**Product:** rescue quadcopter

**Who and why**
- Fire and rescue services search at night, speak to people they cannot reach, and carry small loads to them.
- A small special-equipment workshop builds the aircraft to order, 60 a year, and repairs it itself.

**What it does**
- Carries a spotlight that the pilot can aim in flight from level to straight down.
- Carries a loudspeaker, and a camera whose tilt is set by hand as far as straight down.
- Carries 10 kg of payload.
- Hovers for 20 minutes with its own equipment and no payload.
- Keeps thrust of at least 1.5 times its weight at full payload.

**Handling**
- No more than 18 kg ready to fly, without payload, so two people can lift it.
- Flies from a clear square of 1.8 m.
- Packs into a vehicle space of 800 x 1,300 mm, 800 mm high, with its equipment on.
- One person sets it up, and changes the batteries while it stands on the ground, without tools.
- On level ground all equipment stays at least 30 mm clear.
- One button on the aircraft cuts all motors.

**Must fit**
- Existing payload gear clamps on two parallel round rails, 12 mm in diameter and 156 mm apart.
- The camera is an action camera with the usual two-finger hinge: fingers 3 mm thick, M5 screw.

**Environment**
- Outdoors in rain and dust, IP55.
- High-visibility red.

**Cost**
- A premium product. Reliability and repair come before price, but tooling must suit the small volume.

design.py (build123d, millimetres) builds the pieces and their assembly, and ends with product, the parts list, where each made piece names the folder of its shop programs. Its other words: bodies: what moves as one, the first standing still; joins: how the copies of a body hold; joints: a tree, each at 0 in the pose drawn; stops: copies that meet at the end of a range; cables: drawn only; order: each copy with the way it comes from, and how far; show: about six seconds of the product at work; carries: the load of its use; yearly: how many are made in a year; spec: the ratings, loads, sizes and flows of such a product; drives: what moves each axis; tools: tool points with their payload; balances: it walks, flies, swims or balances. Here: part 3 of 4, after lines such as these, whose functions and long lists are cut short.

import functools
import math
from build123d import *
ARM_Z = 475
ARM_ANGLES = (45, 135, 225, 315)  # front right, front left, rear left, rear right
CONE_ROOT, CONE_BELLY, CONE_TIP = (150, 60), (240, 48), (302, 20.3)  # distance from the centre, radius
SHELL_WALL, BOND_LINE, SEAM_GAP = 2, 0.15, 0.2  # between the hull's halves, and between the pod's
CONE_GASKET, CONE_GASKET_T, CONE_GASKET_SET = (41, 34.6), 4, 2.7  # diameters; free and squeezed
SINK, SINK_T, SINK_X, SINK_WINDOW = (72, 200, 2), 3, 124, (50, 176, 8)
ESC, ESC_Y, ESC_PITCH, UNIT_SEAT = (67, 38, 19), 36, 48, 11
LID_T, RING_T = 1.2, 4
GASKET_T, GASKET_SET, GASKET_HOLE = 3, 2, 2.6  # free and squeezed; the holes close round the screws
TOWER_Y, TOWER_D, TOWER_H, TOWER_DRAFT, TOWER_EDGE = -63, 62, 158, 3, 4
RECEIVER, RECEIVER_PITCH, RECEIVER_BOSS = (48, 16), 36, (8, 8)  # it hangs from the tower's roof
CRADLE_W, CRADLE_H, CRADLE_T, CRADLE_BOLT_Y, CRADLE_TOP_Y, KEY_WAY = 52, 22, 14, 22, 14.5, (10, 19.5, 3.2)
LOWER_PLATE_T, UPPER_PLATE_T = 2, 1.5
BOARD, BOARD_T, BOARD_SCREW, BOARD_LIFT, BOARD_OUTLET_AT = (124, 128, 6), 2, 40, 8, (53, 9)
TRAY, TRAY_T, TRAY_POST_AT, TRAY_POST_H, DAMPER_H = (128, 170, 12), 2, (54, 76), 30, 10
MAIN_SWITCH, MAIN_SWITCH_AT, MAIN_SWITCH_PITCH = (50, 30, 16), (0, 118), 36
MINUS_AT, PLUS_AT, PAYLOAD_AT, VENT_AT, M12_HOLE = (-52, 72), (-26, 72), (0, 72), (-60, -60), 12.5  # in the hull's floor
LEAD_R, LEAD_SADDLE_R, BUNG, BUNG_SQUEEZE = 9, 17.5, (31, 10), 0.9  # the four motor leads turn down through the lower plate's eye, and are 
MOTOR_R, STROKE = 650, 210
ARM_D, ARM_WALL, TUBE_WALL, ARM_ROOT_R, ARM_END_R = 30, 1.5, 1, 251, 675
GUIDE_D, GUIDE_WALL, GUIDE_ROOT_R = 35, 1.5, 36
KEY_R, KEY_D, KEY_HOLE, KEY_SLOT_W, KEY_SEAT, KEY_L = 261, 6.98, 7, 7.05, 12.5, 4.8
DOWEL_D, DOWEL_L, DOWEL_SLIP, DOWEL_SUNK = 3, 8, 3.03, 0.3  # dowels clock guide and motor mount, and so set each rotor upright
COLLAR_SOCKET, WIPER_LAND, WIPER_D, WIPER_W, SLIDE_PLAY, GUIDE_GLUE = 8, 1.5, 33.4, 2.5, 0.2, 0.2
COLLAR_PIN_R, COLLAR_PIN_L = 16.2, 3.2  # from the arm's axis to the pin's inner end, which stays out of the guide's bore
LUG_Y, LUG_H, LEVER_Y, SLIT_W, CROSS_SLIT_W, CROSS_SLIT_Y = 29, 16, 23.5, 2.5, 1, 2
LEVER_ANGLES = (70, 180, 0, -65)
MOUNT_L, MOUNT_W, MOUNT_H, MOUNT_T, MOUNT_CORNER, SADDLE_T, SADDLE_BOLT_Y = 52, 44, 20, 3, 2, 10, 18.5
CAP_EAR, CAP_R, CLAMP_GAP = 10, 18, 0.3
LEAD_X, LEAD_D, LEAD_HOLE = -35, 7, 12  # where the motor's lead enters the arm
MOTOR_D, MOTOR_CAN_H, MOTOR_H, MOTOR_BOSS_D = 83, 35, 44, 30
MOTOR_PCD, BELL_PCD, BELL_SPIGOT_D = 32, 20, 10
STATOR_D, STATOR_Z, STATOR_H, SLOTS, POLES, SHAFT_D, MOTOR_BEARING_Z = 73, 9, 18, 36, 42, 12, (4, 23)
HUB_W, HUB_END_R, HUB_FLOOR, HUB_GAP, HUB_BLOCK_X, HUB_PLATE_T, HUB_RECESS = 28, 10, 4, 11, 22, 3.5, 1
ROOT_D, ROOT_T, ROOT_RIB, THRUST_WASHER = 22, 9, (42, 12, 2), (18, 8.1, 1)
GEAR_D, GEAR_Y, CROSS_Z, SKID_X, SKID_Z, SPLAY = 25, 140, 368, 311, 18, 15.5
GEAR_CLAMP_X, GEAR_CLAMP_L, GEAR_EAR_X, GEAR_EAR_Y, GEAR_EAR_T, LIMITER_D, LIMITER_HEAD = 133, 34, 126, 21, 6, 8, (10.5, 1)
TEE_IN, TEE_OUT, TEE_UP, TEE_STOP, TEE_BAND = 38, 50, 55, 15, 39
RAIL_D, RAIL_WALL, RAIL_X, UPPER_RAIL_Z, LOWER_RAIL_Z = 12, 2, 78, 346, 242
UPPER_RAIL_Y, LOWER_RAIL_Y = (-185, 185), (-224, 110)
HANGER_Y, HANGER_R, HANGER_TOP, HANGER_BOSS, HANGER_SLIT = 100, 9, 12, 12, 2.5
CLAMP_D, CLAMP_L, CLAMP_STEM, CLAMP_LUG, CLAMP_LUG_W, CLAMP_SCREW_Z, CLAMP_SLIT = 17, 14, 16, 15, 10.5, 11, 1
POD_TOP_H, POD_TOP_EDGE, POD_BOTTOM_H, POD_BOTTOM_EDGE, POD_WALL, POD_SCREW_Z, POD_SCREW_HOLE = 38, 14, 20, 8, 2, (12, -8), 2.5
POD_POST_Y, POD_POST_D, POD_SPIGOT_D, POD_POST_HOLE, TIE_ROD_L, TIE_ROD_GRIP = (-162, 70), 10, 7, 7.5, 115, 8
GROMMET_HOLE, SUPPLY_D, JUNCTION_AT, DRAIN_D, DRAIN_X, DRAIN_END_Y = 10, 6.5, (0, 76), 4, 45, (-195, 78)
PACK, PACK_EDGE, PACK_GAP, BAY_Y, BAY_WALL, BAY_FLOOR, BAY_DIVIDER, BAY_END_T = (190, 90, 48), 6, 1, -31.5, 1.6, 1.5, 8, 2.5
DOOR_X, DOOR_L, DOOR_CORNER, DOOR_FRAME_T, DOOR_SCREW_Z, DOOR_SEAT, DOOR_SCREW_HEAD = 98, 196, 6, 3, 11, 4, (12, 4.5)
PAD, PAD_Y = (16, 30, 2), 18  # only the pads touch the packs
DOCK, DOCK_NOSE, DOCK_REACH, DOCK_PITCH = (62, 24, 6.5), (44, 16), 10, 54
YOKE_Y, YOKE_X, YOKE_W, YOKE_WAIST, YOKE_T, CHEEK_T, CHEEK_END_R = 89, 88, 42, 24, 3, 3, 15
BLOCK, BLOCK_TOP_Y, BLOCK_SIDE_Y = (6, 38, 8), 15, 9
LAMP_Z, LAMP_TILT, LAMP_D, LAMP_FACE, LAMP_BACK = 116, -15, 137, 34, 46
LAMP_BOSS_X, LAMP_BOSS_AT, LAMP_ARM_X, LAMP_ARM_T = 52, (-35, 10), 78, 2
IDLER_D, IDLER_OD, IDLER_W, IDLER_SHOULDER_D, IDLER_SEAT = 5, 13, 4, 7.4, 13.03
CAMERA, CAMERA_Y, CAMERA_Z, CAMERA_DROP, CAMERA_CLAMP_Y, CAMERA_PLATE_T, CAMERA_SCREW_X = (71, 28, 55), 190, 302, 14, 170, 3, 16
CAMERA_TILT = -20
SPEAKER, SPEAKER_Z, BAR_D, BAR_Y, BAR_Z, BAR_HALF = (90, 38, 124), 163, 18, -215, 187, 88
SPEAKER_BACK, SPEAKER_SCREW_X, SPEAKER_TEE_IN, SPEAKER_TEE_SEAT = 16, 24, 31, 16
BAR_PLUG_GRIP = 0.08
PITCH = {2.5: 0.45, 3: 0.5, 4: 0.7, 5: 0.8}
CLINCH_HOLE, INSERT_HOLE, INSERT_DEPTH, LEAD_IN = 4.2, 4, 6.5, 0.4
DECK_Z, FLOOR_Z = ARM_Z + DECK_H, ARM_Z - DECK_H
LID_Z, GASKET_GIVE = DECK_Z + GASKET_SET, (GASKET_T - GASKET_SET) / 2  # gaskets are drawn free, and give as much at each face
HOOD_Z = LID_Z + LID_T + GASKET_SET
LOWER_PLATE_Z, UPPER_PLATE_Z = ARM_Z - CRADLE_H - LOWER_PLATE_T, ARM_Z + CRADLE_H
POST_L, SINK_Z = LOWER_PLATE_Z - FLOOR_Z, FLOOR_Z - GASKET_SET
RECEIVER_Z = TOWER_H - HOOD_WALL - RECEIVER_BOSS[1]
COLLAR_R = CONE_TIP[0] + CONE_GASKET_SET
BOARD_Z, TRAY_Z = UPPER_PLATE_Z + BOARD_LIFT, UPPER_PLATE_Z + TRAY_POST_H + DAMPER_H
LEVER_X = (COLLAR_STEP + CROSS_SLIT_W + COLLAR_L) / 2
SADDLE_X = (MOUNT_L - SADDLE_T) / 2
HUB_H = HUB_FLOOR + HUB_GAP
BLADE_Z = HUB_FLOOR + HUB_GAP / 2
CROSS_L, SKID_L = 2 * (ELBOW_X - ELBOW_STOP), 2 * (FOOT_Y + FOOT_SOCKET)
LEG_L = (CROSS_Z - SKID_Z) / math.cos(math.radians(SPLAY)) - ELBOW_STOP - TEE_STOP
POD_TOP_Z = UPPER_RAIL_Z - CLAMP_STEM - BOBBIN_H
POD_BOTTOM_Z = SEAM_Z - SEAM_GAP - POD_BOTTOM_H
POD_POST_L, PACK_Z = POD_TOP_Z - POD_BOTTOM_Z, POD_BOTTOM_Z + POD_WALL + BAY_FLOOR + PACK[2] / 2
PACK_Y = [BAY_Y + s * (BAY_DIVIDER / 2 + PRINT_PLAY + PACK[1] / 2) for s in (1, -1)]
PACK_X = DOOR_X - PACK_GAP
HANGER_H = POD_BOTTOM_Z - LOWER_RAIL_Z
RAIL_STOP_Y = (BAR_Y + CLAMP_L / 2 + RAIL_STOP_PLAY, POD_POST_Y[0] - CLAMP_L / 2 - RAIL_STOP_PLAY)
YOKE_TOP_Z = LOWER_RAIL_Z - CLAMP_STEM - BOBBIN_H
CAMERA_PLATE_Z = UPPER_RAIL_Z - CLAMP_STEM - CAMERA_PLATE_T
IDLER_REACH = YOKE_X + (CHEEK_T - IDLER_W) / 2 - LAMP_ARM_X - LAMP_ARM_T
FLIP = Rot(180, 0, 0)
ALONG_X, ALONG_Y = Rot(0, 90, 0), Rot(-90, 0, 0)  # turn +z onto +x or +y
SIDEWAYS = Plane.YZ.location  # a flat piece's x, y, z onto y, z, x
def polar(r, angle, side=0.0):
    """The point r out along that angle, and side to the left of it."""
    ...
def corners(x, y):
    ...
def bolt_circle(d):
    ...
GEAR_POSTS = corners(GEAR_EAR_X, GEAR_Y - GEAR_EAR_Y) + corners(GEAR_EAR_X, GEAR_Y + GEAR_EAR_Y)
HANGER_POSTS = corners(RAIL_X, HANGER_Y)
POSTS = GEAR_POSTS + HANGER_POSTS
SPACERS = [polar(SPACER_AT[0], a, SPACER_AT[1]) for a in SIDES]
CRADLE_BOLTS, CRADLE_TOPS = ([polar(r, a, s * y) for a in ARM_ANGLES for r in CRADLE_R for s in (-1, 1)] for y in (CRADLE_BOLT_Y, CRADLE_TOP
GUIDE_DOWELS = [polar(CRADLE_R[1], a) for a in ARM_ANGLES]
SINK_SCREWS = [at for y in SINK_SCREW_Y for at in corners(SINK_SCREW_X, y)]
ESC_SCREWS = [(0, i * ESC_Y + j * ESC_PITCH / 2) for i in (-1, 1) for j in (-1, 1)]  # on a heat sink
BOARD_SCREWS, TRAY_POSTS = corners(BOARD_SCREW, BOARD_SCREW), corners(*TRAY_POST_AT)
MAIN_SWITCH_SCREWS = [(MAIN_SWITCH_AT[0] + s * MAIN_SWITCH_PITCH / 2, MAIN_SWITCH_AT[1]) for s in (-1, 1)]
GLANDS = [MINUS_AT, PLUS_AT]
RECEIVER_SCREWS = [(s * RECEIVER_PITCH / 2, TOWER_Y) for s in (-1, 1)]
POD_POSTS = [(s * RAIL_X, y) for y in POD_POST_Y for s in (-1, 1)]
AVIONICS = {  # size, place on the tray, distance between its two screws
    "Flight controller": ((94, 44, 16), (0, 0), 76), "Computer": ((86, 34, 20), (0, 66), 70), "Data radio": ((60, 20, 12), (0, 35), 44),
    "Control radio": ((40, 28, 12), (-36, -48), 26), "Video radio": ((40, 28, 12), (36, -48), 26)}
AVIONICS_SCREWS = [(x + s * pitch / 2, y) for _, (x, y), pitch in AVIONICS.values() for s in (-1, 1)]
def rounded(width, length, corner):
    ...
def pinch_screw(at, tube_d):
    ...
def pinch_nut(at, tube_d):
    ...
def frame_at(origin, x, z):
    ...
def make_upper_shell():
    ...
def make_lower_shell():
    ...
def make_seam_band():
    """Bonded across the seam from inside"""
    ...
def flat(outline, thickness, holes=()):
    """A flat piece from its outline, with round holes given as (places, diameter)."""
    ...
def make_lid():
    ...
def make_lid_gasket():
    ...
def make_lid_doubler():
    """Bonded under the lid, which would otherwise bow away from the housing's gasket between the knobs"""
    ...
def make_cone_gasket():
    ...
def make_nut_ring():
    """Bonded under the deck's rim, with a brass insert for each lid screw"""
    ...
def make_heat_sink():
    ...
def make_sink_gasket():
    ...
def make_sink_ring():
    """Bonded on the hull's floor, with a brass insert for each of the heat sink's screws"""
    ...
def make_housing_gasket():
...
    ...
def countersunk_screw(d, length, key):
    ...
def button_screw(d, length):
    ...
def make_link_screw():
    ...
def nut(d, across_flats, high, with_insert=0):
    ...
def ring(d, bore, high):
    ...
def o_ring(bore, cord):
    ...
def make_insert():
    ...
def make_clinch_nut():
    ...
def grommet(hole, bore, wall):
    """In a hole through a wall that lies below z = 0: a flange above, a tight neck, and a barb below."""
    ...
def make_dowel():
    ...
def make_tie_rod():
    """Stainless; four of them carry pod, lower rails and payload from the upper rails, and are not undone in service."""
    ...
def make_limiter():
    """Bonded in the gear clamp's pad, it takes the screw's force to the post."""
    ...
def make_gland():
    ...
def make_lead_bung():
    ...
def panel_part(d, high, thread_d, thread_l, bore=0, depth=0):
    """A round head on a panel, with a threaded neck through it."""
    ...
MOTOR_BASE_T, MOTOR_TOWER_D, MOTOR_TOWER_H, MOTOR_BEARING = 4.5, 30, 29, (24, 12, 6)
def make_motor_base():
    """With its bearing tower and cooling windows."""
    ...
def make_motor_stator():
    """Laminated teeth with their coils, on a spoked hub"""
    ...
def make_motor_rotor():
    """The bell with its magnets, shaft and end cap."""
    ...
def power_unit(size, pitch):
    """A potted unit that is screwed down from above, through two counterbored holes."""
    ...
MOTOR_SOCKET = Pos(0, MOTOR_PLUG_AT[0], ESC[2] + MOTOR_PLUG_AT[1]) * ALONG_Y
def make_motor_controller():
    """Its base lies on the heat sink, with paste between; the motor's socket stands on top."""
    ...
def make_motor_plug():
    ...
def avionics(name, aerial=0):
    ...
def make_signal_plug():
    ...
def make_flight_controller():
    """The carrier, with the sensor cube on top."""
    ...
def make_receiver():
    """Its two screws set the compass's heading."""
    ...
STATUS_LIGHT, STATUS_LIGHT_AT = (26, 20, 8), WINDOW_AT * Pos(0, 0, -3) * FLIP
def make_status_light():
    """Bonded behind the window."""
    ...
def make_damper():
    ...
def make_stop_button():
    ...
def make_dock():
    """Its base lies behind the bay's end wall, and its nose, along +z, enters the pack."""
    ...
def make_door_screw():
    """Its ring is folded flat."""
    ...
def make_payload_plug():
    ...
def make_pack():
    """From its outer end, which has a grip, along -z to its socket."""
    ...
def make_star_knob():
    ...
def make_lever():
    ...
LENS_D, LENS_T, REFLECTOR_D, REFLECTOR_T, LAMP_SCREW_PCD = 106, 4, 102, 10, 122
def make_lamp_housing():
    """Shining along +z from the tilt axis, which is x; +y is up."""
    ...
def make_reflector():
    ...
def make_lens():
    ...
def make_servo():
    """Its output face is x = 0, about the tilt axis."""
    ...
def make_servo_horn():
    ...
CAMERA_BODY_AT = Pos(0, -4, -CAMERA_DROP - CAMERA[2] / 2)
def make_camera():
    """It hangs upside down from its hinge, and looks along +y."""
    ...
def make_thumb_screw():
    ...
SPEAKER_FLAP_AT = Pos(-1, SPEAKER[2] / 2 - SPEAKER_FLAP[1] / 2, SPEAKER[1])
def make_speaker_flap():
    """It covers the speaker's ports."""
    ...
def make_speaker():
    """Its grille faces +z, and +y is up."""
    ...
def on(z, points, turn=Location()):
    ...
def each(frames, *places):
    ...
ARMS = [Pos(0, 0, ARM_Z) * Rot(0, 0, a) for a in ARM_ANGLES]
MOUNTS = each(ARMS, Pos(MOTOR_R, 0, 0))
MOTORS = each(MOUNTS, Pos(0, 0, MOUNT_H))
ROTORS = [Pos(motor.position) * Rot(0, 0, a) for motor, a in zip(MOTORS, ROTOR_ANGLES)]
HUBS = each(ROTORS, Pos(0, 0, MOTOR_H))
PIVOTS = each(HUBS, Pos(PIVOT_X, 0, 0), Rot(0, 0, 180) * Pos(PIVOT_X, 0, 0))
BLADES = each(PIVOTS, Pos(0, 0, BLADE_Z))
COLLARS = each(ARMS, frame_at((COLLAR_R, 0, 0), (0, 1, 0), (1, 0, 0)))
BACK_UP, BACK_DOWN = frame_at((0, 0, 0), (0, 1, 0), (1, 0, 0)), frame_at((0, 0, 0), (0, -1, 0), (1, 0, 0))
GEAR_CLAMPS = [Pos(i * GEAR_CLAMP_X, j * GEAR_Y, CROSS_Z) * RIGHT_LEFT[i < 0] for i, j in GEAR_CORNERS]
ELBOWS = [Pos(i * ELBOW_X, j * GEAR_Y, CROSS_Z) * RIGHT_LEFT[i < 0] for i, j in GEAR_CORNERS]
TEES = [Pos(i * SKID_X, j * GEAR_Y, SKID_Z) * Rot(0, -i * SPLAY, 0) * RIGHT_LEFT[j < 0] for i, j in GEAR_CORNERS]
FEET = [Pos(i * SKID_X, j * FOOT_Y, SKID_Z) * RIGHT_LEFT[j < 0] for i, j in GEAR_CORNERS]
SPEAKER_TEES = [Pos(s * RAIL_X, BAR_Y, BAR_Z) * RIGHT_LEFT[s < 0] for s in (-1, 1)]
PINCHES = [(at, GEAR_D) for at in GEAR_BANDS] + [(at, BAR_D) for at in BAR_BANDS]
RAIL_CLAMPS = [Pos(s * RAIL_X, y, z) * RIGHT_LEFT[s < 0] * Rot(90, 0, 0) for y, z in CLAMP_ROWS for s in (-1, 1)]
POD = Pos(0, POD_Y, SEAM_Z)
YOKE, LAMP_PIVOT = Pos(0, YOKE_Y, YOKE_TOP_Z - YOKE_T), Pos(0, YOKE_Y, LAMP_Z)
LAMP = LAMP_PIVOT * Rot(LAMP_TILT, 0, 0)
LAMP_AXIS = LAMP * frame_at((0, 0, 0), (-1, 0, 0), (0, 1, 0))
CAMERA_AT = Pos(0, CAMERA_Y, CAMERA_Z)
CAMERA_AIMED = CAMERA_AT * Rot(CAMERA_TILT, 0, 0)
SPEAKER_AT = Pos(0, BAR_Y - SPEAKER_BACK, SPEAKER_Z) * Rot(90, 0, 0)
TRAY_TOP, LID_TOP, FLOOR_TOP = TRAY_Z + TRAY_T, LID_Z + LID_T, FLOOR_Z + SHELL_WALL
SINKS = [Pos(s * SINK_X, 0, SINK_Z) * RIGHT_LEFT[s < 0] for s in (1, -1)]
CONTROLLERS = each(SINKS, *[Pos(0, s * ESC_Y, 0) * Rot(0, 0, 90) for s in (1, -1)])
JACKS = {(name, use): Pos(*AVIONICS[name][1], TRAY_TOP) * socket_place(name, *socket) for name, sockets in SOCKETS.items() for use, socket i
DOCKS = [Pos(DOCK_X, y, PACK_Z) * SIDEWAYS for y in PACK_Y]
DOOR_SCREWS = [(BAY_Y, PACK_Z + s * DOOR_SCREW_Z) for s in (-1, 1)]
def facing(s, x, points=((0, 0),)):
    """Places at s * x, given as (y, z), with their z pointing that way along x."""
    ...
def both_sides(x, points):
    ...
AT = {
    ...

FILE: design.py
    "Cradle bolt": on(UPPER_PLATE_Z, CRADLE_BOLTS),
    "Upper plate screw, thread lock": on(UPPER_PLATE_Z + UPPER_PLATE_T, CRADLE_TOPS),
    "Cradle screw, thread lock": on(LOWER_PLATE_Z, CRADLE_BOLTS, FLIP),
    "Frame nut": on(UPPER_PLATE_Z, MAIN_SWITCH_SCREWS, FLIP),
    "Lead guide": [Pos(0, 0, ARM_Z - CRADLE_H)],
    "Lead bung": [Pos(0, 0, LOWER_PLATE_Z - BUNG[1])],
    "Guide dowel": on(ARM_Z - GUIDE_D / 2 + GUIDE_WALL - DOWEL_SUNK, GUIDE_DOWELS, FLIP),
    "Post": on(FLOOR_Z, POSTS),
    "Spacer": on(ARM_Z - CRADLE_H, SPACERS),
    "Post screw, thread lock": on(ARM_Z - CRADLE_H, POSTS),
    "Spacer screw, thread lock": on(LOWER_PLATE_Z, SPACERS, FLIP) + on(UPPER_PLATE_Z + UPPER_PLATE_T, SPACERS),
    "Sink ring": on(FLOOR_TOP, [(s * SINK_X, 0) for s in (1, -1)]),
    "Sink insert": each(SINKS, *on(FLOOR_TOP + RING_T - SINK_Z, SINK_SCREWS)),
    "Sink gasket": each(SINKS, Pos(0, 0, -GASKET_GIVE)),
    "Heat sink": SINKS,
    "Sink screw": each(SINKS, *on(-SINK_T, SINK_SCREWS, FLIP)),
    "Motor controller": CONTROLLERS,
    "Motor plug": each(CONTROLLERS, MOTOR_SOCKET),
    "Controller screw": each(SINKS, *on(UNIT_SEAT, ESC_SCREWS)),
    "Switch screw": on(UPPER_PLATE_Z + UPPER_PLATE_T + UNIT_SEAT, MAIN_SWITCH_SCREWS),
    "Avionics screw": on(TRAY_Z, AVIONICS_SCREWS, FLIP),
    "Board screw": on(BOARD_Z + BOARD_T, BOARD_SCREWS),
    "Damper screw": on(TRAY_TOP, TRAY_POSTS),
    "Board standoff": on(UPPER_PLATE_Z, BOARD_SCREWS),
    "Power board": [Pos(0, 0, BOARD_Z)],
    "Main switch": on(UPPER_PLATE_Z + UPPER_PLATE_T, [MAIN_SWITCH_AT]),
    "Tray standoff": on(UPPER_PLATE_Z, TRAY_POSTS),
    "Damper": on(TRAY_Z - DAMPER_H, TRAY_POSTS),
    "Avionics tray": [Pos(0, 0, TRAY_Z)],
    **{name: on(TRAY_TOP, [at]) for name, (_, at, _) in AVIONICS.items()},
    "Signal plug": list(JACKS.values()),
    "Satellite receiver": [Pos(0, TOWER_Y, HOOD_Z + RECEIVER_Z)],
    "Receiver insert": on(HOOD_Z + RECEIVER_Z, RECEIVER_SCREWS, FLIP),
    "Receiver screw": on(HOOD_Z + RECEIVER_Z - RECEIVER[1], RECEIVER_SCREWS, FLIP),
    "Status light": [Pos(0, 0, HOOD_Z) * STATUS_LIGHT_AT],
    "Supply gland": on(FLOOR_Z, GLANDS, FLIP),
    "Payload socket": on(FLOOR_Z, [PAYLOAD_AT], FLIP),
    "Payload plug": on(FLOOR_Z - 4, [PAYLOAD_AT], FLIP),
    "Vent": on(FLOOR_Z, [VENT_AT], FLIP),
    "Panel nut": on(FLOOR_TOP, [*GLANDS, PAYLOAD_AT, VENT_AT]) + on(POD_BOTTOM_Z + POD_WALL, [JUNCTION_AT]),
    "Guide": each(ARMS, Pos(GUIDE_ROOT_R, 0, 0)),
    "Cone gasket": each(ARMS, Pos((CONE_TIP[0] + COLLAR_R - CONE_GASKET_T) / 2, 0, 0) * ALONG_X),
    "Collar": COLLARS,
    "Collar pin": each(COLLARS, *[Pos(0, 0, COLLAR_SOCKET / 2) * way * Pos(0, 0, COLLAR_PIN_R) for way in (ALONG_Y, ALONG_Y * FLIP)]),
    "Wiper ring": each(COLLARS, Pos(0, 0, WIPER_Z + WIPER_W / 2)),
    "Clamp lever": [Pos((at * Pos(LEVER_Y, LUG_H / 2, LEVER_X)).position) * Rot(0, 0, a) for at, a in zip(COLLARS, LEVER_ANGLES)],
    "Arm tube": each(ARMS, Pos(ARM_ROOT_R, 0, 0)),
    "Piston": each(ARMS, Pos(ARM_ROOT_R, 0, 0) * frame_at((0, 0, 0), (0, 0, 1), (1, 0, 0))),
    "Key": each(ARMS, Pos(KEY_R, 0, KEY_SEAT)),
    "Key screw, thread lock": each(ARMS, Pos(KEY_R, 0, KEY_SEAT + KEY_L)),
    "End plug": each(ARMS, Pos(ARM_END_R, 0, 0) * ALONG_X),
    "Grommet": each(MOUNTS, Pos(LEAD_X, 0, ARM_D / 2)),
    "Motor mount": MOUNTS,
    "Mount dowel": each(MOTORS, Pos(0, 0, -DOWEL_SUNK) * FLIP),
    "Motor cap": each(MOUNTS, Pos(-SADDLE_X, 0, 0) * BACK_DOWN, Pos(SADDLE_X, 0, 0) * BACK_DOWN),
    "Cap screw": each(MOUNTS, *on(-CAP_EAR, SADDLE_SCREWS, FLIP)),
    "Motor screw, thread lock": each(MOTORS, *on(-MOUNT_T, bolt_circle(MOTOR_PCD), FLIP)),
    "Motor base": MOTORS,
    "Motor stator": MOTORS,
    "Motor bearing": each(MOTORS, *[Pos(0, 0, z) for z in MOTOR_BEARING_Z]),
    "Motor rotor": ROTORS,
    "Hub": HUBS,
    "Hub plate": each(HUBS, Pos(0, 0, HUB_H)),
    "Hub screw, thread lock": each(HUBS, *on(HUB_H + HUB_PLATE_T - HUB_RECESS, bolt_circle(BELL_PCD))),
    "Blade bush": each(PIVOTS, Pos(0, 0, HUB_FLOOR)),
    "Blade washer": each(PIVOTS, Pos(0, 0, HUB_FLOOR), Pos(0, 0, BLADE_Z + ROOT_T / 2)),
    "Pivot screw": each(PIVOTS, Pos(0, 0, HUB_H + HUB_PLATE_T - HUB_RECESS)),
    "Pivot nut": each(PIVOTS, FLIP),
    "Anticlockwise blade": BLADES[0:2] + BLADES[4:6],
    "Clockwise blade": BLADES[2:4] + BLADES[6:8],
    "Cross tube": [Pos(-CROSS_L / 2, s * GEAR_Y, CROSS_Z) for s in (1, -1)],
    "Gear clamp": GEAR_CLAMPS,
    "Gear limiter": on(FLOOR_Z - GEAR_EAR_T, GEAR_POSTS, FLIP),
    "Gear screw": on(FLOOR_Z - GEAR_EAR_T - LIMITER_HEAD[1], GEAR_POSTS, FLIP),
    "Elbow": ELBOWS,
    "Leg": each(TEES, Pos(0, 0, TEE_STOP) * Rot(0, -90, 0)),
    "Tee": TEES,
    "Skid": [Pos(s * SKID_X, -SKID_L / 2, SKID_Z) * Rot(0, 0, 90) for s in (1, -1)],
    "Foot": FEET,
    "Pinch screw": [pinch_screw(*band) for band in PINCHES],
    "Pinch nut": [pinch_nut(*band) for band in PINCHES],
    "Upper rail": [Pos(s * RAIL_X, UPPER_RAIL_Y[0], UPPER_RAIL_Z) * Rot(0, 0, 90) for s in (-1, 1)],
    "Hanger spacer": on(UPPER_RAIL_Z + HANGER_H, HANGER_POSTS),
    "Upper hanger screw, thread lock": on(UPPER_RAIL_Z - HANGER_BOSS, HANGER_POSTS, FLIP),
    "Lower rail": [Pos(s * RAIL_X, LOWER_RAIL_Y[0], LOWER_RAIL_Z) * Rot(0, 0, 90) for s in (-1, 1)],
    "Rail stop": [Pos(s * RAIL_X, RAIL_STOP_Y[0], LOWER_RAIL_Z) * ALONG_Y for s in (-1, 1)],
    "Rail hanger": on(UPPER_RAIL_Z, HANGER_POSTS, Rot(90, 0, 0)) + on(LOWER_RAIL_Z, POD_POSTS, Rot(90, 0, 0)),
    "Tie rod, thread lock": on(UPPER_RAIL_Z - CLAMP_STEM + TIE_ROD_GRIP, POD_POSTS),
    "Tie rod nut": on(LOWER_RAIL_Z - HANGER_BOSS, POD_POSTS, FLIP),
    "Rail clamp": RAIL_CLAMPS,
    "Rail clamp screw": each(RAIL_CLAMPS, Pos(CLAMP_LUG_W / 2, CLAMP_SCREW_Z, 0) * ALONG_X),
    "Bobbin": on(POD_TOP_Z, POD_POSTS) + on(YOKE_TOP_Z, [(s * RAIL_X, y) for y in (YOKE_Y, BAR_Y) for s in (-1, 1)]),
    "Pod top": [POD],
    "Pod bottom": [POD * Pos(0, 0, -SEAM_GAP) * Rot(0, 180, 0)],
    "Link screw": [POD * pod_screw(end, z) for z in POD_SCREW_Z for end in (1, -1)],
    "Pod post": on(POD_BOTTOM_Z, POD_POSTS),
    "Battery bay": [POD],
    "Door insert": facing(1, DOOR_X, DOOR_SCREWS),
    "Battery dock": DOCKS,
    "Dock screw": each(DOCKS, *on(BAY_END_T, [(s * DOCK_PITCH / 2, 0) for s in (-1, 1)])),
    "Battery": [Pos(PACK_X, y, PACK_Z) * SIDEWAYS for y in PACK_Y],
    "Battery door": [POD],
    "Battery pad": [Pos(PACK_X + GASKET_SET - GASKET_T, BAY_Y + s * PAD_Y, PACK_Z) * SIDEWAYS for s in (1, -1)],
    "Door screw": facing(1, DOOR_X + DOOR_SEAT, DOOR_SCREWS),
    "Pod grommet": on(POD_TOP_Z, [*GLANDS, PAYLOAD_AT]),
    "Payload junction": on(POD_BOTTOM_Z, [JUNCTION_AT], FLIP),
    "Yoke plate": [YOKE],
    "Yoke screw": each([YOKE], *on(0, [(-RAIL_X, 0), (RAIL_X, 0)], FLIP)),
    "Yoke block": [YOKE * Pos(s * YOKE_BLOCK_X, 0, -BLOCK[2] / 2) for s in (1, -1)],
    "Block screw": each([YOKE], *on(YOKE_T, corners(YOKE_BLOCK_X, BLOCK_TOP_Y))),
    "Cheek screw": each([LAMP_PIVOT], *both_sides(YOKE_X + CHEEK_T, CHEEK_SCREWS)),
    "Servo screw": each([LAMP_PIVOT], *facing(-1, -YOKE_X, SERVO_SCREWS)),
    "Servo cheek": [LAMP_PIVOT * Pos(YOKE_X, 0, 0) * SIDEWAYS],
    "Idler cheek": [LAMP_PIVOT * Pos(-YOKE_X - CHEEK_T, 0, 0) * SIDEWAYS],

    "Servo": [LAMP_PIVOT * Pos(YOKE_X + CHEEK_T, 0, 0)],
    "Servo horn": [LAMP * Pos(LAMP_ARM_X + LAMP_ARM_T, 0, 0)],
    "Horn screw": each([LAMP], *facing(-1, -LAMP_ARM_X, HORN_SCREWS)),
    "Idler outer ring": each([LAMP_PIVOT], *facing(-1, LAMP_ARM_X + LAMP_ARM_T + IDLER_REACH)),
    "Idler inner ring": each([LAMP_PIVOT], *facing(-1, LAMP_ARM_X + LAMP_ARM_T + IDLER_REACH)),
    "Idler pin": each([LAMP], *facing(-1, LAMP_ARM_X + LAMP_ARM_T)),
    "Idler screw": each([LAMP], *facing(1, -LAMP_ARM_X)),
    "Lamp arm": [LAMP * Pos(x, 0, 0) * SIDEWAYS for x in (LAMP_ARM_X, -LAMP_ARM_X - LAMP_ARM_T)],
    "Lamp standoff": each([LAMP], *both_sides(LAMP_BOSS_X, LAMP_BOSSES)),
    "Lamp screw": each([LAMP], *both_sides(LAMP_ARM_X + LAMP_ARM_T, LAMP_BOSSES)),
    "Spotlight": [LAMP_AXIS],
    "Spotlight reflector": [LAMP_AXIS * Pos(0, 0, LAMP_FACE - LENS_T - REFLECTOR_T)],
    "Spotlight lens": [LAMP_AXIS * Pos(0, 0, LAMP_FACE - LENS_T)],
    "Spotlight lens stud": each([LAMP_AXIS], *on(LAMP_FACE, [polar(LAMP_SCREW_PCD / 2, a) for a in range(18, 360, 36)])),
    "Camera plate": [Pos(0, CAMERA_CLAMP_Y, CAMERA_PLATE_Z)],
    "Camera plate screw": on(CAMERA_PLATE_Z, [(s * RAIL_X, CAMERA_CLAMP_Y) for s in (-1, 1)], FLIP),
    "Camera fork": [CAMERA_AT],
    "Fork screw": on(CAMERA_PLATE_Z - MOUNT_BASE_T, [(x, y + CAMERA_CLAMP_Y) for x, y in CAMERA_SCREWS], FLIP),
    "Fork nut": on(CAMERA_PLATE_Z + CAMERA_PLATE_T, [(x, y + CAMERA_CLAMP_Y) for x, y in CAMERA_SCREWS]),
    "Camera": [CAMERA_AIMED],
    "Camera screen": [CAMERA_AIMED * CAMERA_BODY_AT * Pos(-16, CAMERA[1] / 2, -5) * ALONG_Y],
    "Thumb screw": each([CAMERA_AT], *facing(-1, FORK_HALF)),
    "Thumb nut": [CAMERA_AT * Pos(FORK_NUT_X, 0, 0) * ALONG_X],
    "Speaker tee": SPEAKER_TEES,
    "Speaker tee screw": each(SPEAKER_TEES, Pos(0, 0, SPEAKER_TEE_SEAT) * FLIP),
    "Speaker bar": [Pos(-BAR_HALF, BAR_Y, BAR_Z)],
    "Bar plug": both_sides(BAR_HALF, [(BAR_Y, BAR_Z)]),
    "Speaker bracket": [Pos(0, BAR_Y, BAR_Z)],
    "Speaker screw": [Pos(x, BAR_Y - SPEAKER_BACK + 3, BAR_Z + z) * ALONG_Y for x, z in SPEAKER_SCREWS],
    "Speaker": [SPEAKER_AT],
    "Speaker ring": [SPEAKER_AT * Pos(0, 0, SPEAKER[1])],
    "Speaker flap": [SPEAKER_AT * SPEAKER_FLAP_AT],
}


def placed(name, piece):
    return [at * piece for at in AT[name]]


if __name__ == "__main__":
    assembly = Compound(children=[
        *placed("Upper shell", make_upper_shell()),  # Upper shell
        *placed("Lower shell", make_lower_shell()),  # Lower shell
        *placed("Seam band", make_seam_band()),  # Seam band
        *placed("Nut ring", make_nut_ring()),  # Nut ring
        *placed("Lid insert", make_insert()),  # Lid insert
        *placed("Knob nut", make_clinch_nut()),  # Knob nut
        *placed("Lid doubler", make_lid_doubler()),  # Lid doubler
        *placed("Lid gasket", make_lid_gasket()),  # Lid gasket
        *placed("Lid", make_lid()),  # Lid
        *placed("Lid screw", button_screw(3, 10)),  # Lid screw
        *placed("Housing gasket", make_housing_gasket()),  # Housing gasket
        *placed("Housing", make_housing()),  # Housing
        *placed("Window", make_window()),  # Window
        *placed("Star knob", make_star_knob()),  # Star knob
        *placed("Breather patch", flat(Circle(6), 0.3)),  # Breather patch
        *placed("Stop switch", panel_part(45, 4, 22, 30)),  # Stop switch
        *placed("Stop button", make_stop_button()),  # Stop button
        *placed("Stop switch nut", nut(22, 27, 4)),  # Stop switch nut
        *placed("Lower plate", make_lower_plate()),  # Lower plate
        *placed("Upper plate", make_upper_plate()),  # Upper plate
        *placed("Lower cradle", make_lower_cradle()),  # Lower cradle
        *placed("Upper cradle", make_upper_cradle()),  # Upper cradle
        *placed("Cradle bolt", cap_screw(3, 30)),  # Cradle bolt
        *placed("Cradle screw, thread lock", button_screw(3, 8)),  # Cradle screw, thread lock
        *placed("Upper plate screw, thread lock", button_screw(3, 6)),  # Upper plate screw, thread lock
        *placed("Frame nut", make_clinch_nut()),  # Frame nut
        *placed("Lead guide", make_lead_guide()),  # Lead guide
        *placed("Lead bung", make_lead_bung()),  # Lead bung
        *placed("Guide dowel", make_dowel()),  # Guide dowel
        *placed("Post", make_post()),  # Post
        *placed("Spacer", make_spacer()),  # Spacer
        *placed("Post screw, thread lock", button_screw(4, 10)),  # Post screw, thread lock
        *placed("Spacer screw, thread lock", button_screw(4, 10)),  # Spacer screw, thread lock
        *placed("Sink ring", make_sink_ring()),  # Sink ring
        *placed("Sink insert", make_insert()),  # Sink insert
        *placed("Sink gasket", make_sink_gasket()),  # Sink gasket
        *placed("Heat sink", make_heat_sink()),  # Heat sink
        *placed("Sink screw", button_screw(3, 12)),  # Sink screw
        *placed("Motor controller", make_motor_controller()),  # Motor controller
        *placed("Motor plug", make_motor_plug()),  # Motor plug
        *placed("Controller screw", button_screw(3, 16)),  # Controller screw
        *placed("Switch screw", button_screw(3, 16)),  # Switch screw
        *placed("Avionics screw", button_screw(3, 6)),  # Avionics screw
        *placed("Board screw", button_screw(3, 6)),  # Board screw
        *placed("Damper screw", button_screw(3, 6)),  # Damper screw
        *placed("Board standoff", ring(CLINCH_HOLE, 3, BOARD_LIFT)),  # Board standoff
        *placed("Power board", make_power_board()),  # Power board
        *placed("Main switch", power_unit(MAIN_SWITCH, MAIN_SWITCH_PITCH)),  # Main switch
        *placed("Tray standoff", ring(CLINCH_HOLE, 3, TRAY_POST_H)),  # Tray standoff
        *placed("Damper", make_damper()),  # Damper
        *placed("Avionics tray", make_tray()),  # Avionics tray
        *placed("Flight controller", make_flight_controller()),  # Flight controller
        *placed("Computer", avionics("Computer")),  # Computer
        *placed("Data radio", avionics("Data radio", aerial=130)),  # Data radio
        *placed("Control radio", avionics("Control radio", aerial=80)),  # Control radio
        *placed("Video radio", avionics("Video radio", aerial=60)),  # Video radio
        *placed("Signal plug", make_signal_plug()),  # Signal plug
        *placed("Satellite receiver", make_receiver()),  # Satellite receiver
        *placed("Receiver insert", make_insert()),  # Receiver insert
        *placed("Receiver screw", button_screw(3, 20)),  # Receiver screw
        *placed("Status light", make_status_light()),  # Status light
        *placed("Supply gland", make_gland()),  # Supply gland
        *placed("Payload socket", panel_part(18, 4, 12, 12, 9, 8)),  # Payload socket
        *placed("Payload plug", make_payload_plug()),  # Payload plug
        *placed("Vent", panel_part(17, 7, 12, 8, 3, 15)),  # Vent
        *placed("Panel nut", nut(12, 17, 5)),  # Panel nut
        *placed("Guide", make_guide()),  # Guide
        *placed("Cone gasket", make_cone_gasket()),  # Cone gasket
        *placed("Collar", make_collar()),  # Collar
        *placed("Collar pin", make_collar_pin()),  # Collar pin
        *placed("Wiper ring", o_ring(ARM_D, 2)),  # Wiper ring
        *placed("Clamp lever", make_lever()),  # Clamp lever
        *placed("Arm tube", make_arm_tube()),  # Arm tube
        *placed("Piston", make_piston()),  # Piston
        *placed("Key", make_key()),  # Key
        *placed("Key screw, thread lock", button_screw(3, 10)),  # Key screw, thread lock
        *placed("End plug", make_end_plug()),  # End plug
        *placed("Grommet", grommet(LEAD_HOLE, LEAD_D, 2.9)),  # Grommet
        *placed("Motor mount", make_motor_mount()),  # Motor mount
        *placed("Mount dowel", make_dowel()),  # Mount dowel
        *placed("Motor cap", make_motor_cap()),  # Motor cap
        *placed("Cap screw", cap_screw(3, 16)),  # Cap screw
        *placed("Motor screw, thread lock", button_screw(4, 8)),  # Motor screw, thread lock
        *placed("Motor base", make_motor_base()),  # Motor base
        *placed("Motor stator", make_motor_stator()),  # Motor stator
        *placed("Motor bearing", ring(*MOTOR_BEARING)),  # Motor bearing
        *placed("Motor rotor", make_motor_rotor()),  # Motor rotor
        *placed("Hub", make_hub()),  # Hub
        *placed("Hub plate", make_hub_plate()),  # Hub plate
        *placed("Hub screw, thread lock", button_screw(3, 25)),  # Hub screw, thread lock
        *placed("Blade bush", make_blade_bush()),  # Blade bush
        *placed("Blade washer", ring(*THRUST_WASHER)),  # Blade washer
        *placed("Pivot screw", button_screw(5, 25)),  # Pivot screw
        *placed("Pivot nut", nut(5, *NUT[5])),  # Pivot nut
        *placed("Anticlockwise blade", make_anticlockwise_blade()),  # Anticlockwise blade
        *placed("Clockwise blade", make_clockwise_blade()),  # Clockwise blade
        *placed("Cross tube", make_cross_tube()),  # Cross tube
        *placed("Gear clamp", make_gear_clamp()),  # Gear clamp
        *placed("Gear limiter", make_limiter()),  # Gear limiter
        *placed("Gear screw", cap_screw(4, 16)),  # Gear screw
        *placed("Elbow", make_elbow()),  # Elbow
        *placed("Leg", make_leg()),  # Leg
        *placed("Tee", make_tee()),  # Tee
        *placed("Skid", make_skid()),  # Skid
        *placed("Foot", make_foot()),  # Foot
        *placed("Pinch screw", cap_screw(3, 12)),  # Pinch screw
        *placed("Pinch nut", nut(3, *NUT[3][:2])),  # Pinch nut
        *placed("Upper rail", make_upper_rail()),  # Upper rail
        *placed("Hanger spacer", make_hanger_spacer()),  # Hanger spacer
        *placed("Upper hanger screw, thread lock", cap_screw(4, 65)),  # Upper hanger screw, thread lock
        *placed("Lower rail", make_lower_rail()),  # Lower rail
        *placed("Rail stop", make_rail_stop()),  # Rail stop
        *placed("Rail hanger", make_rail_hanger()),  # Rail hanger
        *placed("Tie rod, thread lock", make_tie_rod()),  # Tie rod, thread lock
        *placed("Tie rod nut", nut(4, *NUT[4])),  # Tie rod nut
        *placed("Rail clamp", make_rail_clamp()),  # Rail clamp
        *placed("Rail clamp screw", cap_screw(3, 10)),  # Rail clamp screw
        *placed("Bobbin", make_bobbin()),  # Bobbin
        *placed("Pod top", make_pod_top()),  # Pod top
        *placed("Pod bottom", make_pod_bottom()),  # Pod bottom
        *placed("Link screw", make_link_screw()),  # Link screw
        *placed("Pod post", make_pod_post()),  # Pod post
        *placed("Battery bay", make_battery_bay()),  # Battery bay
        *placed("Door insert", make_insert()),  # Door insert
        *placed("Battery dock", make_dock()),  # Battery dock
        *placed("Dock screw", countersunk_screw(3, 8, 2)),  # Dock screw
        *placed("Battery", make_pack()),  # Battery
        *placed("Battery door", make_battery_door()),  # Battery door
        *placed("Battery pad", make_pack_pad()),  # Battery pad
        *placed("Door screw", make_door_screw()),  # Door screw
        *placed("Pod grommet", grommet(GROMMET_HOLE, SUPPLY_D, POD_WALL)),  # Pod grommet
        *placed("Payload junction", panel_part(18, 14, 12, 12)),  # Payload junction
        *placed("Yoke plate", make_yoke_plate()),  # Yoke plate
        *placed("Yoke screw", button_screw(4, 20)),  # Yoke screw
        *placed("Yoke block", make_yoke_block()),  # Yoke block
        *placed("Block screw", button_screw(3, 8)),  # Block screw
        *placed("Cheek screw", button_screw(3, 8)),  # Cheek screw
        *placed("Servo screw", button_screw(3, 8)),  # Servo screw
        *placed("Servo cheek", make_servo_cheek()),  # Servo cheek
        *placed("Idler cheek", make_idler_cheek()),  # Idler cheek
        *placed("Servo", make_servo()),  # Servo
        *placed("Servo horn", make_servo_horn()),  # Servo horn
        *placed("Horn screw", cap_screw(2.5, 6)),  # Horn screw
        *placed("Idler outer ring", ring(IDLER_OD, 7.6, IDLER_W)),  # Idler outer ring
        *placed("Idler inner ring", ring(7.6, IDLER_D, IDLER_W)),  # Idler inner ring
        *placed("Idler pin", make_idler_pin()),  # Idler pin
        *placed("Idler screw", button_screw(3, 6)),  # Idler screw
        *placed("Lamp arm", make_lamp_arm()),  # Lamp arm
        *placed("Lamp standoff", make_lamp_standoff()),  # Lamp standoff
        *placed("Lamp screw", button_screw(4, 35)),  # Lamp screw
        *placed("Spotlight", make_lamp_housing()),  # Spotlight
        *placed("Spotlight reflector", make_reflector()),  # Spotlight reflector
        *placed("Spotlight lens", make_lens()),  # Spotlight lens
        *placed("Spotlight lens stud", ring(5.5, 2, 1)),  # Spotlight lens stud
        *placed("Camera plate", make_camera_plate()),  # Camera plate
        *placed("Camera plate screw", button_screw(4, 10)),  # Camera plate screw
        *placed("Camera fork", make_camera_fork()),  # Camera fork
        *placed("Fork screw", cap_screw(3, 12)),  # Fork screw
        *placed("Fork nut", nut(3, *NUT[3])),  # Fork nut
        *placed("Camera", make_camera()),  # Camera
        *placed("Camera screen", flat(rounded(26, 26, 2), 0.4)),  # Camera screen
        *placed("Thumb screw", make_thumb_screw()),  # Thumb screw
        *placed("Thumb nut", nut(5, *NUT[5][:2])),  # Thumb nut
        *placed("Speaker tee", make_speaker_tee()),  # Speaker tee
        *placed("Speaker tee screw", cap_screw(4, 30)),  # Speaker tee screw
        *placed("Speaker bar", make_speaker_bar()),  # Speaker bar
        *placed("Bar plug", panel_part(BAR_D, 1.5, BAR_D - 2 * TUBE_WALL + BAR_PLUG_GRIP, 10)),  # Bar plug
        *placed("Speaker bracket", make_speaker_bracket()),  # Speaker bracket
        *placed("Speaker screw", button_screw(4, 10)),  # Speaker screw
        *placed("Speaker", make_speaker()),  # Speaker
        *placed("Speaker ring", ring(39, 32, 1)),  # Speaker ring
        *placed("Speaker flap", make_speaker_flap()),  # Speaker flap
    ])


# ---- The product

RED, WHITE, BLACK, STEEL = "#c3121a paint", "#f1ecdd paint", "#19191b plastic", "stainless steel"
ANODISED = "#1b1b1d anodised aluminium"
ALU, ALU_SHEET = "aluminium 6061-T6", "aluminium 5052-H32"


def made(material, finish, *names, **more):
    return {name: {"folder": name.lower().replace(" ", "_"), "material": material, "finish": finish, **more} for name in names}


def bought(what, finish, material, grams, threads=()):
    return {"bought": what, "finish": finish, "material": material, "grams": grams, **({"threads": list(threads)} if threads else {})}


def thread(male, d, start, end, pitch=None):
    return {"male": male, "d": d, "pitch": pitch or PITCH[d], "from": list(start), "to": list(end)}


def neck(d, pitch, length):
    return [thread(True, d, (0, 0, 0), (0, 0, -length), pitch)]


def tapped_holes(d, points, z0, z1, pitch=None):
    return [thread(False, d, (x, y, z0), (x, y, z1), pitch) for x, y in points]


def cased(what, finish, grams, pitch):
    return bought(what, finish, "aluminium", grams, tapped_holes(3, [(-pitch / 2, 0), (pitch / 2, 0)], 0, 7))


MOTOR = "brushless outrunner motor 7318, 120 rpm/V, 44.4 V, 2000 W, sensorless"
SERVO_UNIT = "sealed geared servo with potentiometer, 12 V, 3.5 N m"
LAMP_UNIT = "LED spotlight, 19 LEDs, 10 to 60 V, 57 W, IP67"
CAMERA_UNIT, SPEAKER_UNIT = "action camera, 5 V, 4 W", "loudspeaker with amplifier, 12 V, 15 W"
STOP_UNIT = "latching stop button, 22 mm, IP67"
PROPELLER, BLADE_GREY, CARBON = "folding propeller 28 x 9.2 inch, carbon-filled, balanced, left or right hand", "#2c2d30 plastic", "#37383b plastic"
# Every metric screw has a nylon locking patch, or liquid thread lock where its name says so. O-rings and foam are EPDM; the idler is a sealed stainless bearing.
STANDARD = {
    "ISO7380 M3x6": ("Upper plate screw, thread lock", "Avionics screw", "Board screw", "Damper screw", "Idler screw"),
    "ISO7380 M3x8": ("Cradle screw, thread lock", "Block screw", "Cheek screw", "Servo screw"), "ISO10642 M3x8": ("Dock screw",), "ISO7380 M3x10": ("Lid screw", "Key screw, thread lock"),
    "ISO7380 M3x12": ("Sink screw",), "ISO7380 M3x16": ("Controller screw", "Switch screw"), "ISO7380 M3x20": ("Receiver screw",), "ISO7380 M3x25": ("Hub screw, thread lock",),
    "ISO7380 M4x8": ("Motor screw, thread lock",), "ISO7380 M4x10": ("Post screw, thread lock", "Spacer screw, thread lock", "Camera plate screw", "Speaker screw"),
    "ISO7380 M4x20": ("Yoke screw",), "ISO7380 M4x35": ("Lamp screw",),
    "ISO4762 M2.5x6": ("Horn screw",), "ISO4762 M3x10": ("Rail clamp screw",), "ISO4762 M3x12": ("Pinch screw", "Fork screw"), "ISO4762 M3x16": ("Cap screw",),
    "ISO4762 M3x30": ("Cradle bolt",), "ISO4762 M4x16": ("Gear screw",), "ISO4762 M4x30": ("Speaker tee screw",),
    "ISO4762 M4x65": ("Upper hanger screw, thread lock",), "ROD M4x115": ("Tie rod, thread lock",), "ISO10511 M4": ("Tie rod nut",), "TAPPING 2.2x6.5": ("Link screw",),
    "ISO4032 M3": ("Pinch nut",), "ISO4032 M5": ("Thumb nut",), "ISO10511 M3": ("Fork nut",), "ISO2338 3x8": ("Guide dowel", "Mount dowel"),
    "INSERT M3x4": ("Lid insert", "Sink insert", "Receiver insert", "Door insert"), "CLINCH M3": ("Knob nut", "Frame nut"),
    "STANDOFF M3x8": ("Board standoff",), "STANDOFF M3x30": ("Tray standoff",), "GLAND M12": ("Supply gland",),
    "ORING 30x2": ("Wiper ring",), "BEARING 695": ("Idler outer ring", "Idler inner ring")}

PIECES = {
    **made("ASA", RED, "Upper shell", "Lower shell", "Pod top", "Pod bottom"),
    **made(ALU_SHEET, RED, "Lid"),
    **made("ASA", BLACK, "Nut ring", "Sink ring"),
    **made("foam", "black foam", "Lid gasket", "Housing gasket", "Cone gasket", "Sink gasket", "Battery pad"),
    **made("PA12", WHITE, "Housing"),
    **made("PA12", RED, "Battery door"),
    **made("acrylic", "#3a2a26 plastic", "Window"),
    **made("PA12", BLACK, "Seam band", "Lead guide", "Gear clamp", "Elbow", "Tee", "Foot", "Battery bay", "Camera fork", "Speaker tee", "Speaker bracket"),
    **made(ALU, ANODISED, "Lower plate", "Upper plate", "Lower cradle", "Upper cradle", "Post", "Spacer", "Guide", "Collar", "Motor mount", "Motor cap", "Bobbin", "Yoke plate",
           "Yoke block", "Servo cheek", "Idler cheek", "Lamp arm", "Lamp standoff", "Camera plate", "Lower rail", "Speaker bar",
           "Lid doubler", "Rail hanger", "Hanger spacer", "Pod post", "Rail stop"),
    **made("aluminium 7075-T6", ANODISED, "Upper rail"),
    **made(ALU, ANODISED, "Rail clamp", threads=[thread(False, 4, (0, -CLAMP_STEM, 0), (0, -RAIL_D / 2, 0))]),
    **made(ALU, "aluminium", "End plug", inside=ANODISED),
    **made("aluminium 6063-T6", ANODISED, "Heat sink"),
    **made("stainless steel 303", STEEL, "Key", "Idler pin", "Collar pin"),
    **made("phenolic laminate", BLACK, "Avionics tray", "Piston"),
    **made("FR4", "green", "Power board"),
    **{name: {"bought": what, **({"finish": STEEL} if what.startswith(("ISO", "ROD", "TAPPING", "BEARING")) else {})} for what, names in STANDARD.items() for name in names},
    "Arm tube": bought("woven carbon tube 30 x 27, ground outside, cut and drilled to order", CARBON, "carbon fibre", 88),
    **{name: bought("woven carbon tube 25 x 23, cut to length", CARBON, "carbon fibre", round(0.117 * length)) for name, length in (("Cross tube", CROSS_L), ("Leg", LEG_L), ("Skid", SKID_L))},
    "Hub": bought(PROPELLER, ANODISED, "aluminium", 44),
    "Hub plate": bought(PROPELLER, ANODISED, "aluminium", 13),
    "Blade bush": bought(PROPELLER, STEEL, "stainless steel", 2.5),
    "Blade washer": bought(PROPELLER, BLACK, "PTFE", 0.4),
    "Pivot screw": bought(PROPELLER, STEEL, "stainless steel", 4.5),
    "Pivot nut": bought(PROPELLER, STEEL, "stainless steel", 1.4),
    **{name: bought(PROPELLER, BLADE_GREY, "plastic", 50) for name in ("Anticlockwise blade", "Clockwise blade")},
    "Motor base": bought(MOTOR, ANODISED, "aluminium", 65, tapped_holes(4, bolt_circle(MOTOR_PCD), 0, 6.5)),
    "Motor stator": bought(MOTOR, "copper", "steel", 255),
    "Motor bearing": bought(MOTOR, STEEL, "steel", 10),
    "Motor rotor": bought(MOTOR, ANODISED, "steel", 190, tapped_holes(3, bolt_circle(BELL_PCD), MOTOR_H, MOTOR_H - 9)),
    "Motor controller": bought("motor controller (ESC), cooled through its base, 12S, 60 A, 80 A peak", ANODISED, "aluminium", 74),
    "Motor plug": bought("keyed round plug, 3 poles, 60 V, 60 A", BLACK, "plastic", 7),
    "Signal plug": bought("keyed and latched plug, 6 poles, 1 mm pitch", "white plastic", "plastic", 0.2),
    "Main switch": bought("solid-state main switch with precharge, slow 200 A fuse and Hall current sensor, 60 V, 200 A", ANODISED, "aluminium", 60),
    "Flight controller": cased("flight controller with IMU, barometer and two supply inputs, 5 V, 3 W", "#d9661c plastic", 75, AVIONICS["Flight controller"][2]),
    "Computer": cased("companion computer, 5 V, 8 W", "aluminium", 70, AVIONICS["Computer"][2]),
    "Data radio": cased("telemetry radio 920 MHz with aerial, 5 V, 1 W", BLACK, 28, AVIONICS["Data radio"][2]),
    "Control radio": cased("control radio 2.4 GHz with aerial, 5 V, 0.5 W", BLACK, 20, AVIONICS["Control radio"][2]),
    "Video radio": cased("video transmitter 5.8 GHz with aerial, 12 V, 5 W", "aluminium", 28, AVIONICS["Video radio"][2]),
    "Satellite receiver": bought("GNSS receiver with compass, 5 V, 0.5 W", BLACK, "plastic", 35),
    "Status light": bought("LED status light, 5 V, 0.5 W", "white plastic", "plastic", 6),
    "Damper": bought("vibration damper 10 x 10, M3 male and female", "blue rubber", "silicone", 2, neck(3, 0.5, 6) + tapped_holes(3, [(0, 0)], DAMPER_H, DAMPER_H - 5)),
    "Stop switch": bought(STOP_UNIT, BLACK, "plastic", 22, neck(22, 1, 12)),
    "Stop button": bought(STOP_UNIT, "#d42a26 plastic", "plastic", 6),
    "Stop switch nut": bought("panel nut M22x1", BLACK, "plastic", 2, tapped_holes(22, [(0, 0)], 0, 4, 1)),
    "Star knob": bought("star knob 16 mm with M3x8 stud", BLACK, "plastic", 3, neck(3, 0.5, 8)),
    "Clamp lever": bought("adjustable clamp lever with M4x16 stud", BLACK, "plastic", 9, neck(4, 0.7, LUG_H)),
    "Battery dock": bought("sealed blind-mate battery dock with balance and thermistor pins, 2 poles, 60 V, 200 A", BLACK, "plastic", 38,
                           tapped_holes(3, [(s * DOCK_PITCH / 2, 0) for s in (-1, 1)], 0, -DOCK[2])),
    "Door screw": bought("captive thumb screw M3x8 with folding ring", STEEL, "stainless steel", 4, neck(3, 0.5, 2 * DOOR_SEAT)),
    "Breather patch": bought("self-adhesive PTFE vent patch, 12 mm", BLACK, "plastic", 0.1),
    "Vent": bought("PTFE membrane vent M12x1.5", BLACK, "plastic", 2, neck(12, 1.5, 8)),
    "Panel nut": bought("panel nut M12x1.5", BLACK, "plastic", 1, tapped_holes(12, [(0, 0)], 0, 5, 1.5)),
    "Payload socket": bought("panel socket M12 with gasket, 10 poles, 60 V, 3 A", BLACK, "plastic", 8, neck(12, 1.5, 10)),
    "Payload plug": bought("keyed and latched plug, 10 poles, 60 V, 3 A", BLACK, "plastic", 8),
    "Payload junction": bought("panel socket M12 with four outlets, 60 V, 5 A", BLACK, "plastic", 10, neck(12, 1.5, 10)),
    "Gear limiter": bought("headed compression limiter for M4, 8 x 6", "brass", "brass", 2.3),
    "Lead bung": bought("split sealing insert of an M40 gland, for four 7 mm cables", "black rubber", "rubber EPDM", 7),
    "Bar plug": bought("ribbed push-in plug for 18 x 1 tube", BLACK, "plastic", 1.5),
    "Grommet": bought("strain relief grommet for a 12 mm hole and a 7 mm cable", "black rubber", "rubber EPDM", 0.6),
    "Pod grommet": bought("sealing grommet for a 10 mm hole and a 6.5 mm cable", "black rubber", "rubber EPDM", 0.5),
    "Battery": bought("LiPo battery 6S, 22.2 V, 16 Ah, in a sealed slide-in case, with protection board and thermistor", "#2b3a55 plastic", "plastic", 1950),
    "Servo": bought(SERVO_UNIT, BLACK, "aluminium", 66, [thread(False, 3, (0, y, z), (7, y, z)) for y, z in SERVO_SCREWS]),
    "Servo horn": bought(SERVO_UNIT, ANODISED, "aluminium", 8, [thread(False, 2.5, (0, y, z), (5, y, z)) for y, z in HORN_SCREWS]),
    "Spotlight": bought(LAMP_UNIT, "#141415 paint", "aluminium", 586, [thread(False, 4, (s * LAMP_BOSS_X, up, back), (s * (LAMP_BOSS_X - 10), up, back)) for s in (-1, 1) for back, up in LAMP_BOSSES]),
    "Spotlight reflector": bought(LAMP_UNIT, "chrome", "plastic", 35),
    "Spotlight lens": bought(LAMP_UNIT, "clear", "PC", 42),
    "Spotlight lens stud": bought(LAMP_UNIT, STEEL, "stainless steel", 0.15),  # the head of one of the bezel's screws
    "Camera": bought(CAMERA_UNIT, "#26272a plastic", "plastic", 156),
    "Camera screen": bought(CAMERA_UNIT, "#5b5c66 plastic", "glass", 2),
    "Thumb screw": bought("action camera thumb screw M5", BLACK, "plastic", 9, neck(5, 0.8, 22)),
    "Speaker": bought(SPEAKER_UNIT, "#e4e4ea plastic", "plastic", 220, tapped_holes(4, [(x, y + BAR_Z - SPEAKER_Z) for x, y in SPEAKER_SCREWS], 0, 8)),
    "Speaker ring": bought(SPEAKER_UNIT, "#4a4a50 plastic", "plastic", 1),
    "Speaker flap": bought(SPEAKER_UNIT, "#2a2a2d plastic", "plastic", 1),
}


def every(*names):
    return [f"{name}-{k + 1}" for name in names for k in range(len(AT[name]))]


def share(k, of, *names):
    """The k-th of so many equal shares of each piece's copies: those of one arm, blade or side."""
    return [copy for name in names for n in [len(AT[name]) // of] for copy in every(name)[k * n:(k + 1) * n]]


def pairs(first, second, how):
    """Joins two lists of copies in order; the shorter one's copies each take several."""
    n = max(len(first), len(second))
    return [[first[k * len(first) // n], second[k * len(second) // n], how] for k in range(n)]


def place_of(copy):
    name, _, number = copy.rpartition("-")
    return AT[name][int(number) - 1]


def put(copies, way=(0, 0, 1), travel=30):
    return {"put": [copies] if isinstance(copies, str) else copies, "from": [round(v, 6) for v in way], "travel": travel}


def axially(copies, travel=30, sign=1):
    """Steps that bring copies in along their own axes."""
    ways = {}
    for copy in copies:
        ways.setdefault(tuple(round(sign * v, 6) for v in place_of(copy).z_axis.direction), []).append(copy)
    return [put(alike, way, travel) for way, alike in ways.items()]


def group(name, steps, way=(0, 0, 1), travel=30):
    """What is built aside, and the step that brings it in."""
    return [{"group": name, "steps": steps}, put("@" + name, way, travel)]


CORNER_NAMES = ("front right", "front left", "rear left", "rear right")
TURNS = (1, -1, 1, -1)  # 1 is anticlockwise from above
BLADE_COPIES = [copy for k in (0, 1) for name in ("Anticlockwise blade", "Clockwise blade") for copy in share(k, 2, name)]
BLADE_NAMES = [f"{corner} blade {letter}" for corner in CORNER_NAMES for letter in "AB"]
OUTWARD = [Vector(*polar(1, a)) for a in ARM_ANGLES]
FOLD_BACK, FOLD_AHEAD, CAMERA_RANGE = 93, 97, (-100 - CAMERA_TILT, 120 - CAMERA_TILT)
BELOW, AHEAD, ASTERN, PORT, STARBOARD = (0, 0, -1), (0, 1, 0), (0, -1, 0), (-1, 0, 0), (1, 0, 0)
MOTOR_PARTS = ("Motor base", "Motor stator", "Motor bearing", "Motor rotor")
HUB_PARTS = ("Hub", "Hub plate", "Blade bush", "Blade washer", "Pivot screw", "Pivot nut")
LAMP_PARTS = ("Spotlight", "Spotlight reflector", "Spotlight lens", "Spotlight lens stud")

BODIES = {"frame": ["Lower shell-1"]}
JOINTS, STOPS, DRIVES = [], [], []
for k, corner in enumerate(CORNER_NAMES):
    BODIES[f"{corner} arm"] = share(k, 4, "Arm tube", "Piston", "Key", "Key screw, thread lock", "End plug", "Grommet", "Motor mount", "Mount dowel", "Motor cap", "Cap screw",
                                    "Motor screw, thread lock", *MOTOR_PARTS[:3])
    BODIES[f"{corner} rotor"] = share(k, 4, "Motor rotor", "Hub screw, thread lock", *HUB_PARTS)
    JOINTS += [{"name": f"{corner} arm", "type": "slide", "on": "frame", "moves": f"{corner} arm", "at": COLLARS[k].position, "axis": OUTWARD[k], "range": [-STROKE, 0],
                "holds_by": share(k, 4, "Collar", "Arm tube")},
               {"name": f"{corner} rotor", "type": "hinge", "on": f"{corner} arm", "moves": f"{corner} rotor", "at": MOTORS[k].position, "axis": [0, 0, 1]}]
    STOPS += [{"joint": f"{corner} arm", "at": at, "between": share(k, 4, "Key", "Guide")} for at in (-STROKE, 0)]
    DRIVES += [{"joint": f"{corner} rotor", "by": share(k, 4, "Motor stator", "Motor rotor"), "rated": 2.5, "peak": 4.2, "speed": 4200 * 6}]
    for n in (2 * k, 2 * k + 1):
        ends = sorted((-TURNS[k] * FOLD_BACK, TURNS[k] * FOLD_AHEAD))
        BODIES[BLADE_NAMES[n]] = [BLADE_COPIES[n]]
        JOINTS += [{"name": BLADE_NAMES[n], "type": "hinge", "on": f"{corner} rotor", "moves": BLADE_NAMES[n], "at": BLADES[n].position, "axis": [0, 0, 1], "range": ends,
                    "holds_by": [share(n, 8, "Blade washer")[1], BLADE_COPIES[n]]}]
        STOPS += [{"joint": BLADE_NAMES[n], "at": at, "between": [BLADE_COPIES[n], f"Hub-{k + 1}"]} for at in ends]
BODIES["spotlight"] = every("Servo horn", "Horn screw", "Idler inner ring", "Idler pin", "Idler screw", "Lamp arm", "Lamp standoff", "Lamp screw", *LAMP_PARTS)
BODIES["camera"] = every("Camera", "Camera screen")
JOINTS += [{"name": "spotlight tilt", "type": "hinge", "on": "frame", "moves": "spotlight", "at": LAMP.position, "axis": [1, 0, 0], "range": [-90 - LAMP_TILT, -LAMP_TILT]},
           {"name": "camera tilt", "type": "hinge", "on": "frame", "moves": "camera", "at": CAMERA_AT.position, "axis": [1, 0, 0], "range": CAMERA_RANGE,
            "holds_by": ["Camera fork-1", "Camera-1"]}]
STOPS += [{"joint": "camera tilt", "at": at, "between": ["Camera-1", other]} for at, other in zip(CAMERA_RANGE, ("Camera plate-1", "Camera fork-1"))]
DRIVES += [{"joint": "spotlight tilt", "by": ["Servo-1", "Servo horn-1"], "rated": 1.2, "peak": 3.5, "speed": 60}]

LIMITER_SEATS = every("Gear clamp") * 2

JOINS = [
    ["Upper shell-1", "Lower shell-1", "glue"], ["Nut ring-1", "Upper shell-1", "glue"], ["Window-1", "Housing-1", "glue"], ["Status light-1", "Housing-1", "glue"],
    ["Idler outer ring-1", "Idler cheek-1", "glue"], ["Idler inner ring-1", "Idler pin-1", "glue"], ["Lid doubler-1", "Lid-1", "glue"], ["Breather patch-1", "Lid-1", "glue"],
    ["Lead guide-1", "Lower plate-1", "glue"], ["Battery bay-1", "Pod bottom-1", "glue"], ["Thumb nut-1", "Camera fork-1", "glue"],
    ["Lead bung-1", "Lead guide-1", "press"], ["Speaker bracket-1", "Speaker bar-1", "clamp"],
    *pairs(every("Sink ring"), every("Lower shell"), "glue"), *pairs(every("Battery pad"), every("Battery door"), "glue"),
    *pairs(every("Seam band"), every("Upper shell"), "glue"), *pairs(every("Seam band"), every("Lower shell"), "glue"),
    *pairs(every("Collar"), every("Guide"), "glue"), *pairs(every("End plug"), every("Arm tube"), "glue"),
    *pairs(every("Collar pin"), every("Collar"), "press"), *pairs(every("Rail stop"), every("Lower rail"), "glue"),
    *[join for half in ("Lower", "Upper") for other in ("Guide", f"{half} plate") for join in pairs(every(f"{half} cradle"), every(other), "glue")],
    *[join for insert, seat in (("Lid", "Nut ring"), ("Sink", "Sink ring"), ("Receiver", "Housing"), ("Door", "Battery bay"))
      for join in pairs(every(f"{insert} insert"), every(seat), "press")],  # knurled, and melted in
    *pairs(every("Knob nut"), every("Lid"), "press"), *pairs(every("Board standoff", "Tray standoff", "Frame nut"), every("Upper plate"), "press"),
    *pairs(every("Guide dowel"), every("Lower cradle")[1::2], "press"), *pairs(every("Mount dowel"), every("Motor mount"), "press"), *pairs(every("Gear limiter"), LIMITER_SEATS, "glue"),
    *pairs(every("Motor plug", "Payload plug", "Signal plug"), every("Motor controller", "Payload socket") + [f"{name}-1" for name, _ in JACKS], "press"),  # latched, and pulled by hand
    *pairs(every("Grommet"), every("Arm tube"), "press"), *pairs(every("Pod grommet"), every("Pod top"), "press"),
    *pairs(every("Motor cap"), every("Arm tube"), "clamp"), *pairs(every("Motor mount"), every("Arm tube"), "clamp"),
    *pairs(every("Gear clamp"), every("Cross tube"), "clamp"), *pairs(every("Elbow"), every("Cross tube"), "clamp"),
    *pairs(every("Elbow"), every("Leg"), "clamp"), *pairs(every("Tee"), every("Leg"), "clamp"),
    *[[copy, "Skid-1" if place_of(copy).position.X > 0 else "Skid-2", "clamp"] for copy in every("Tee", "Foot")],
    *[[copy, f"{'Upper' if k < 6 else 'Lower'} rail-{k % 2 + 1}", "clamp"] for k, copy in enumerate(every("Rail clamp"))],
    *[[copy, f"{'Upper' if k < 4 else 'Lower'} rail-{1 + (place_of(copy).position.X > 0)}", "clamp"] for k, copy in enumerate(every("Rail hanger"))],
    *pairs(every("Speaker tee"), every("Speaker bar"), "clamp"), *pairs(every("Bar plug"), every("Speaker bar"), "press")]


def arm_steps(k):
    out, one = OUTWARD[k], lambda *names: share(k, 4, *names)
    return group(f"arm {k + 1}", [
        put(one("Guide")), put(one("Cone gasket"), out, 20),
        *group(f"collar {k + 1}", [put(one("Collar")), put(one("Wiper ring"), -out, 16), put(one("Clamp lever"), travel=20)], out, 15),
        *axially(one("Collar pin"), 10),
        *group(f"tube {k + 1}", [put(one("Arm tube")), put(one("Piston"), -out, 25)], -out, ARM_END_R - GUIDE_ROOT_R + 5),
        put(one("Key")), put(one("Key screw, thread lock")), put(one("End plug"), out, 20), put(one("Grommet")),
        *group(f"motor {k + 1}", [put(one("Motor mount")), put(one("Mount dowel")), put(one(*MOTOR_PARTS)), put(one("Motor screw, thread lock"), BELOW)]),
        put(one("Motor cap"), BELOW), put(one("Cap screw"), BELOW)], travel=40)


def sink_steps(i):
    """A heat sink closes its hatch from below, with two controllers on it."""
    half = lambda *names: share(i, 2, *names)
    return group(f"cooler {i + 1}", [
        put(half("Heat sink")), put(half("Motor controller")), put(half("Controller screw")), put(half("Sink gasket"), travel=45), *axially(half("Motor plug"), 12)], BELOW, 45)
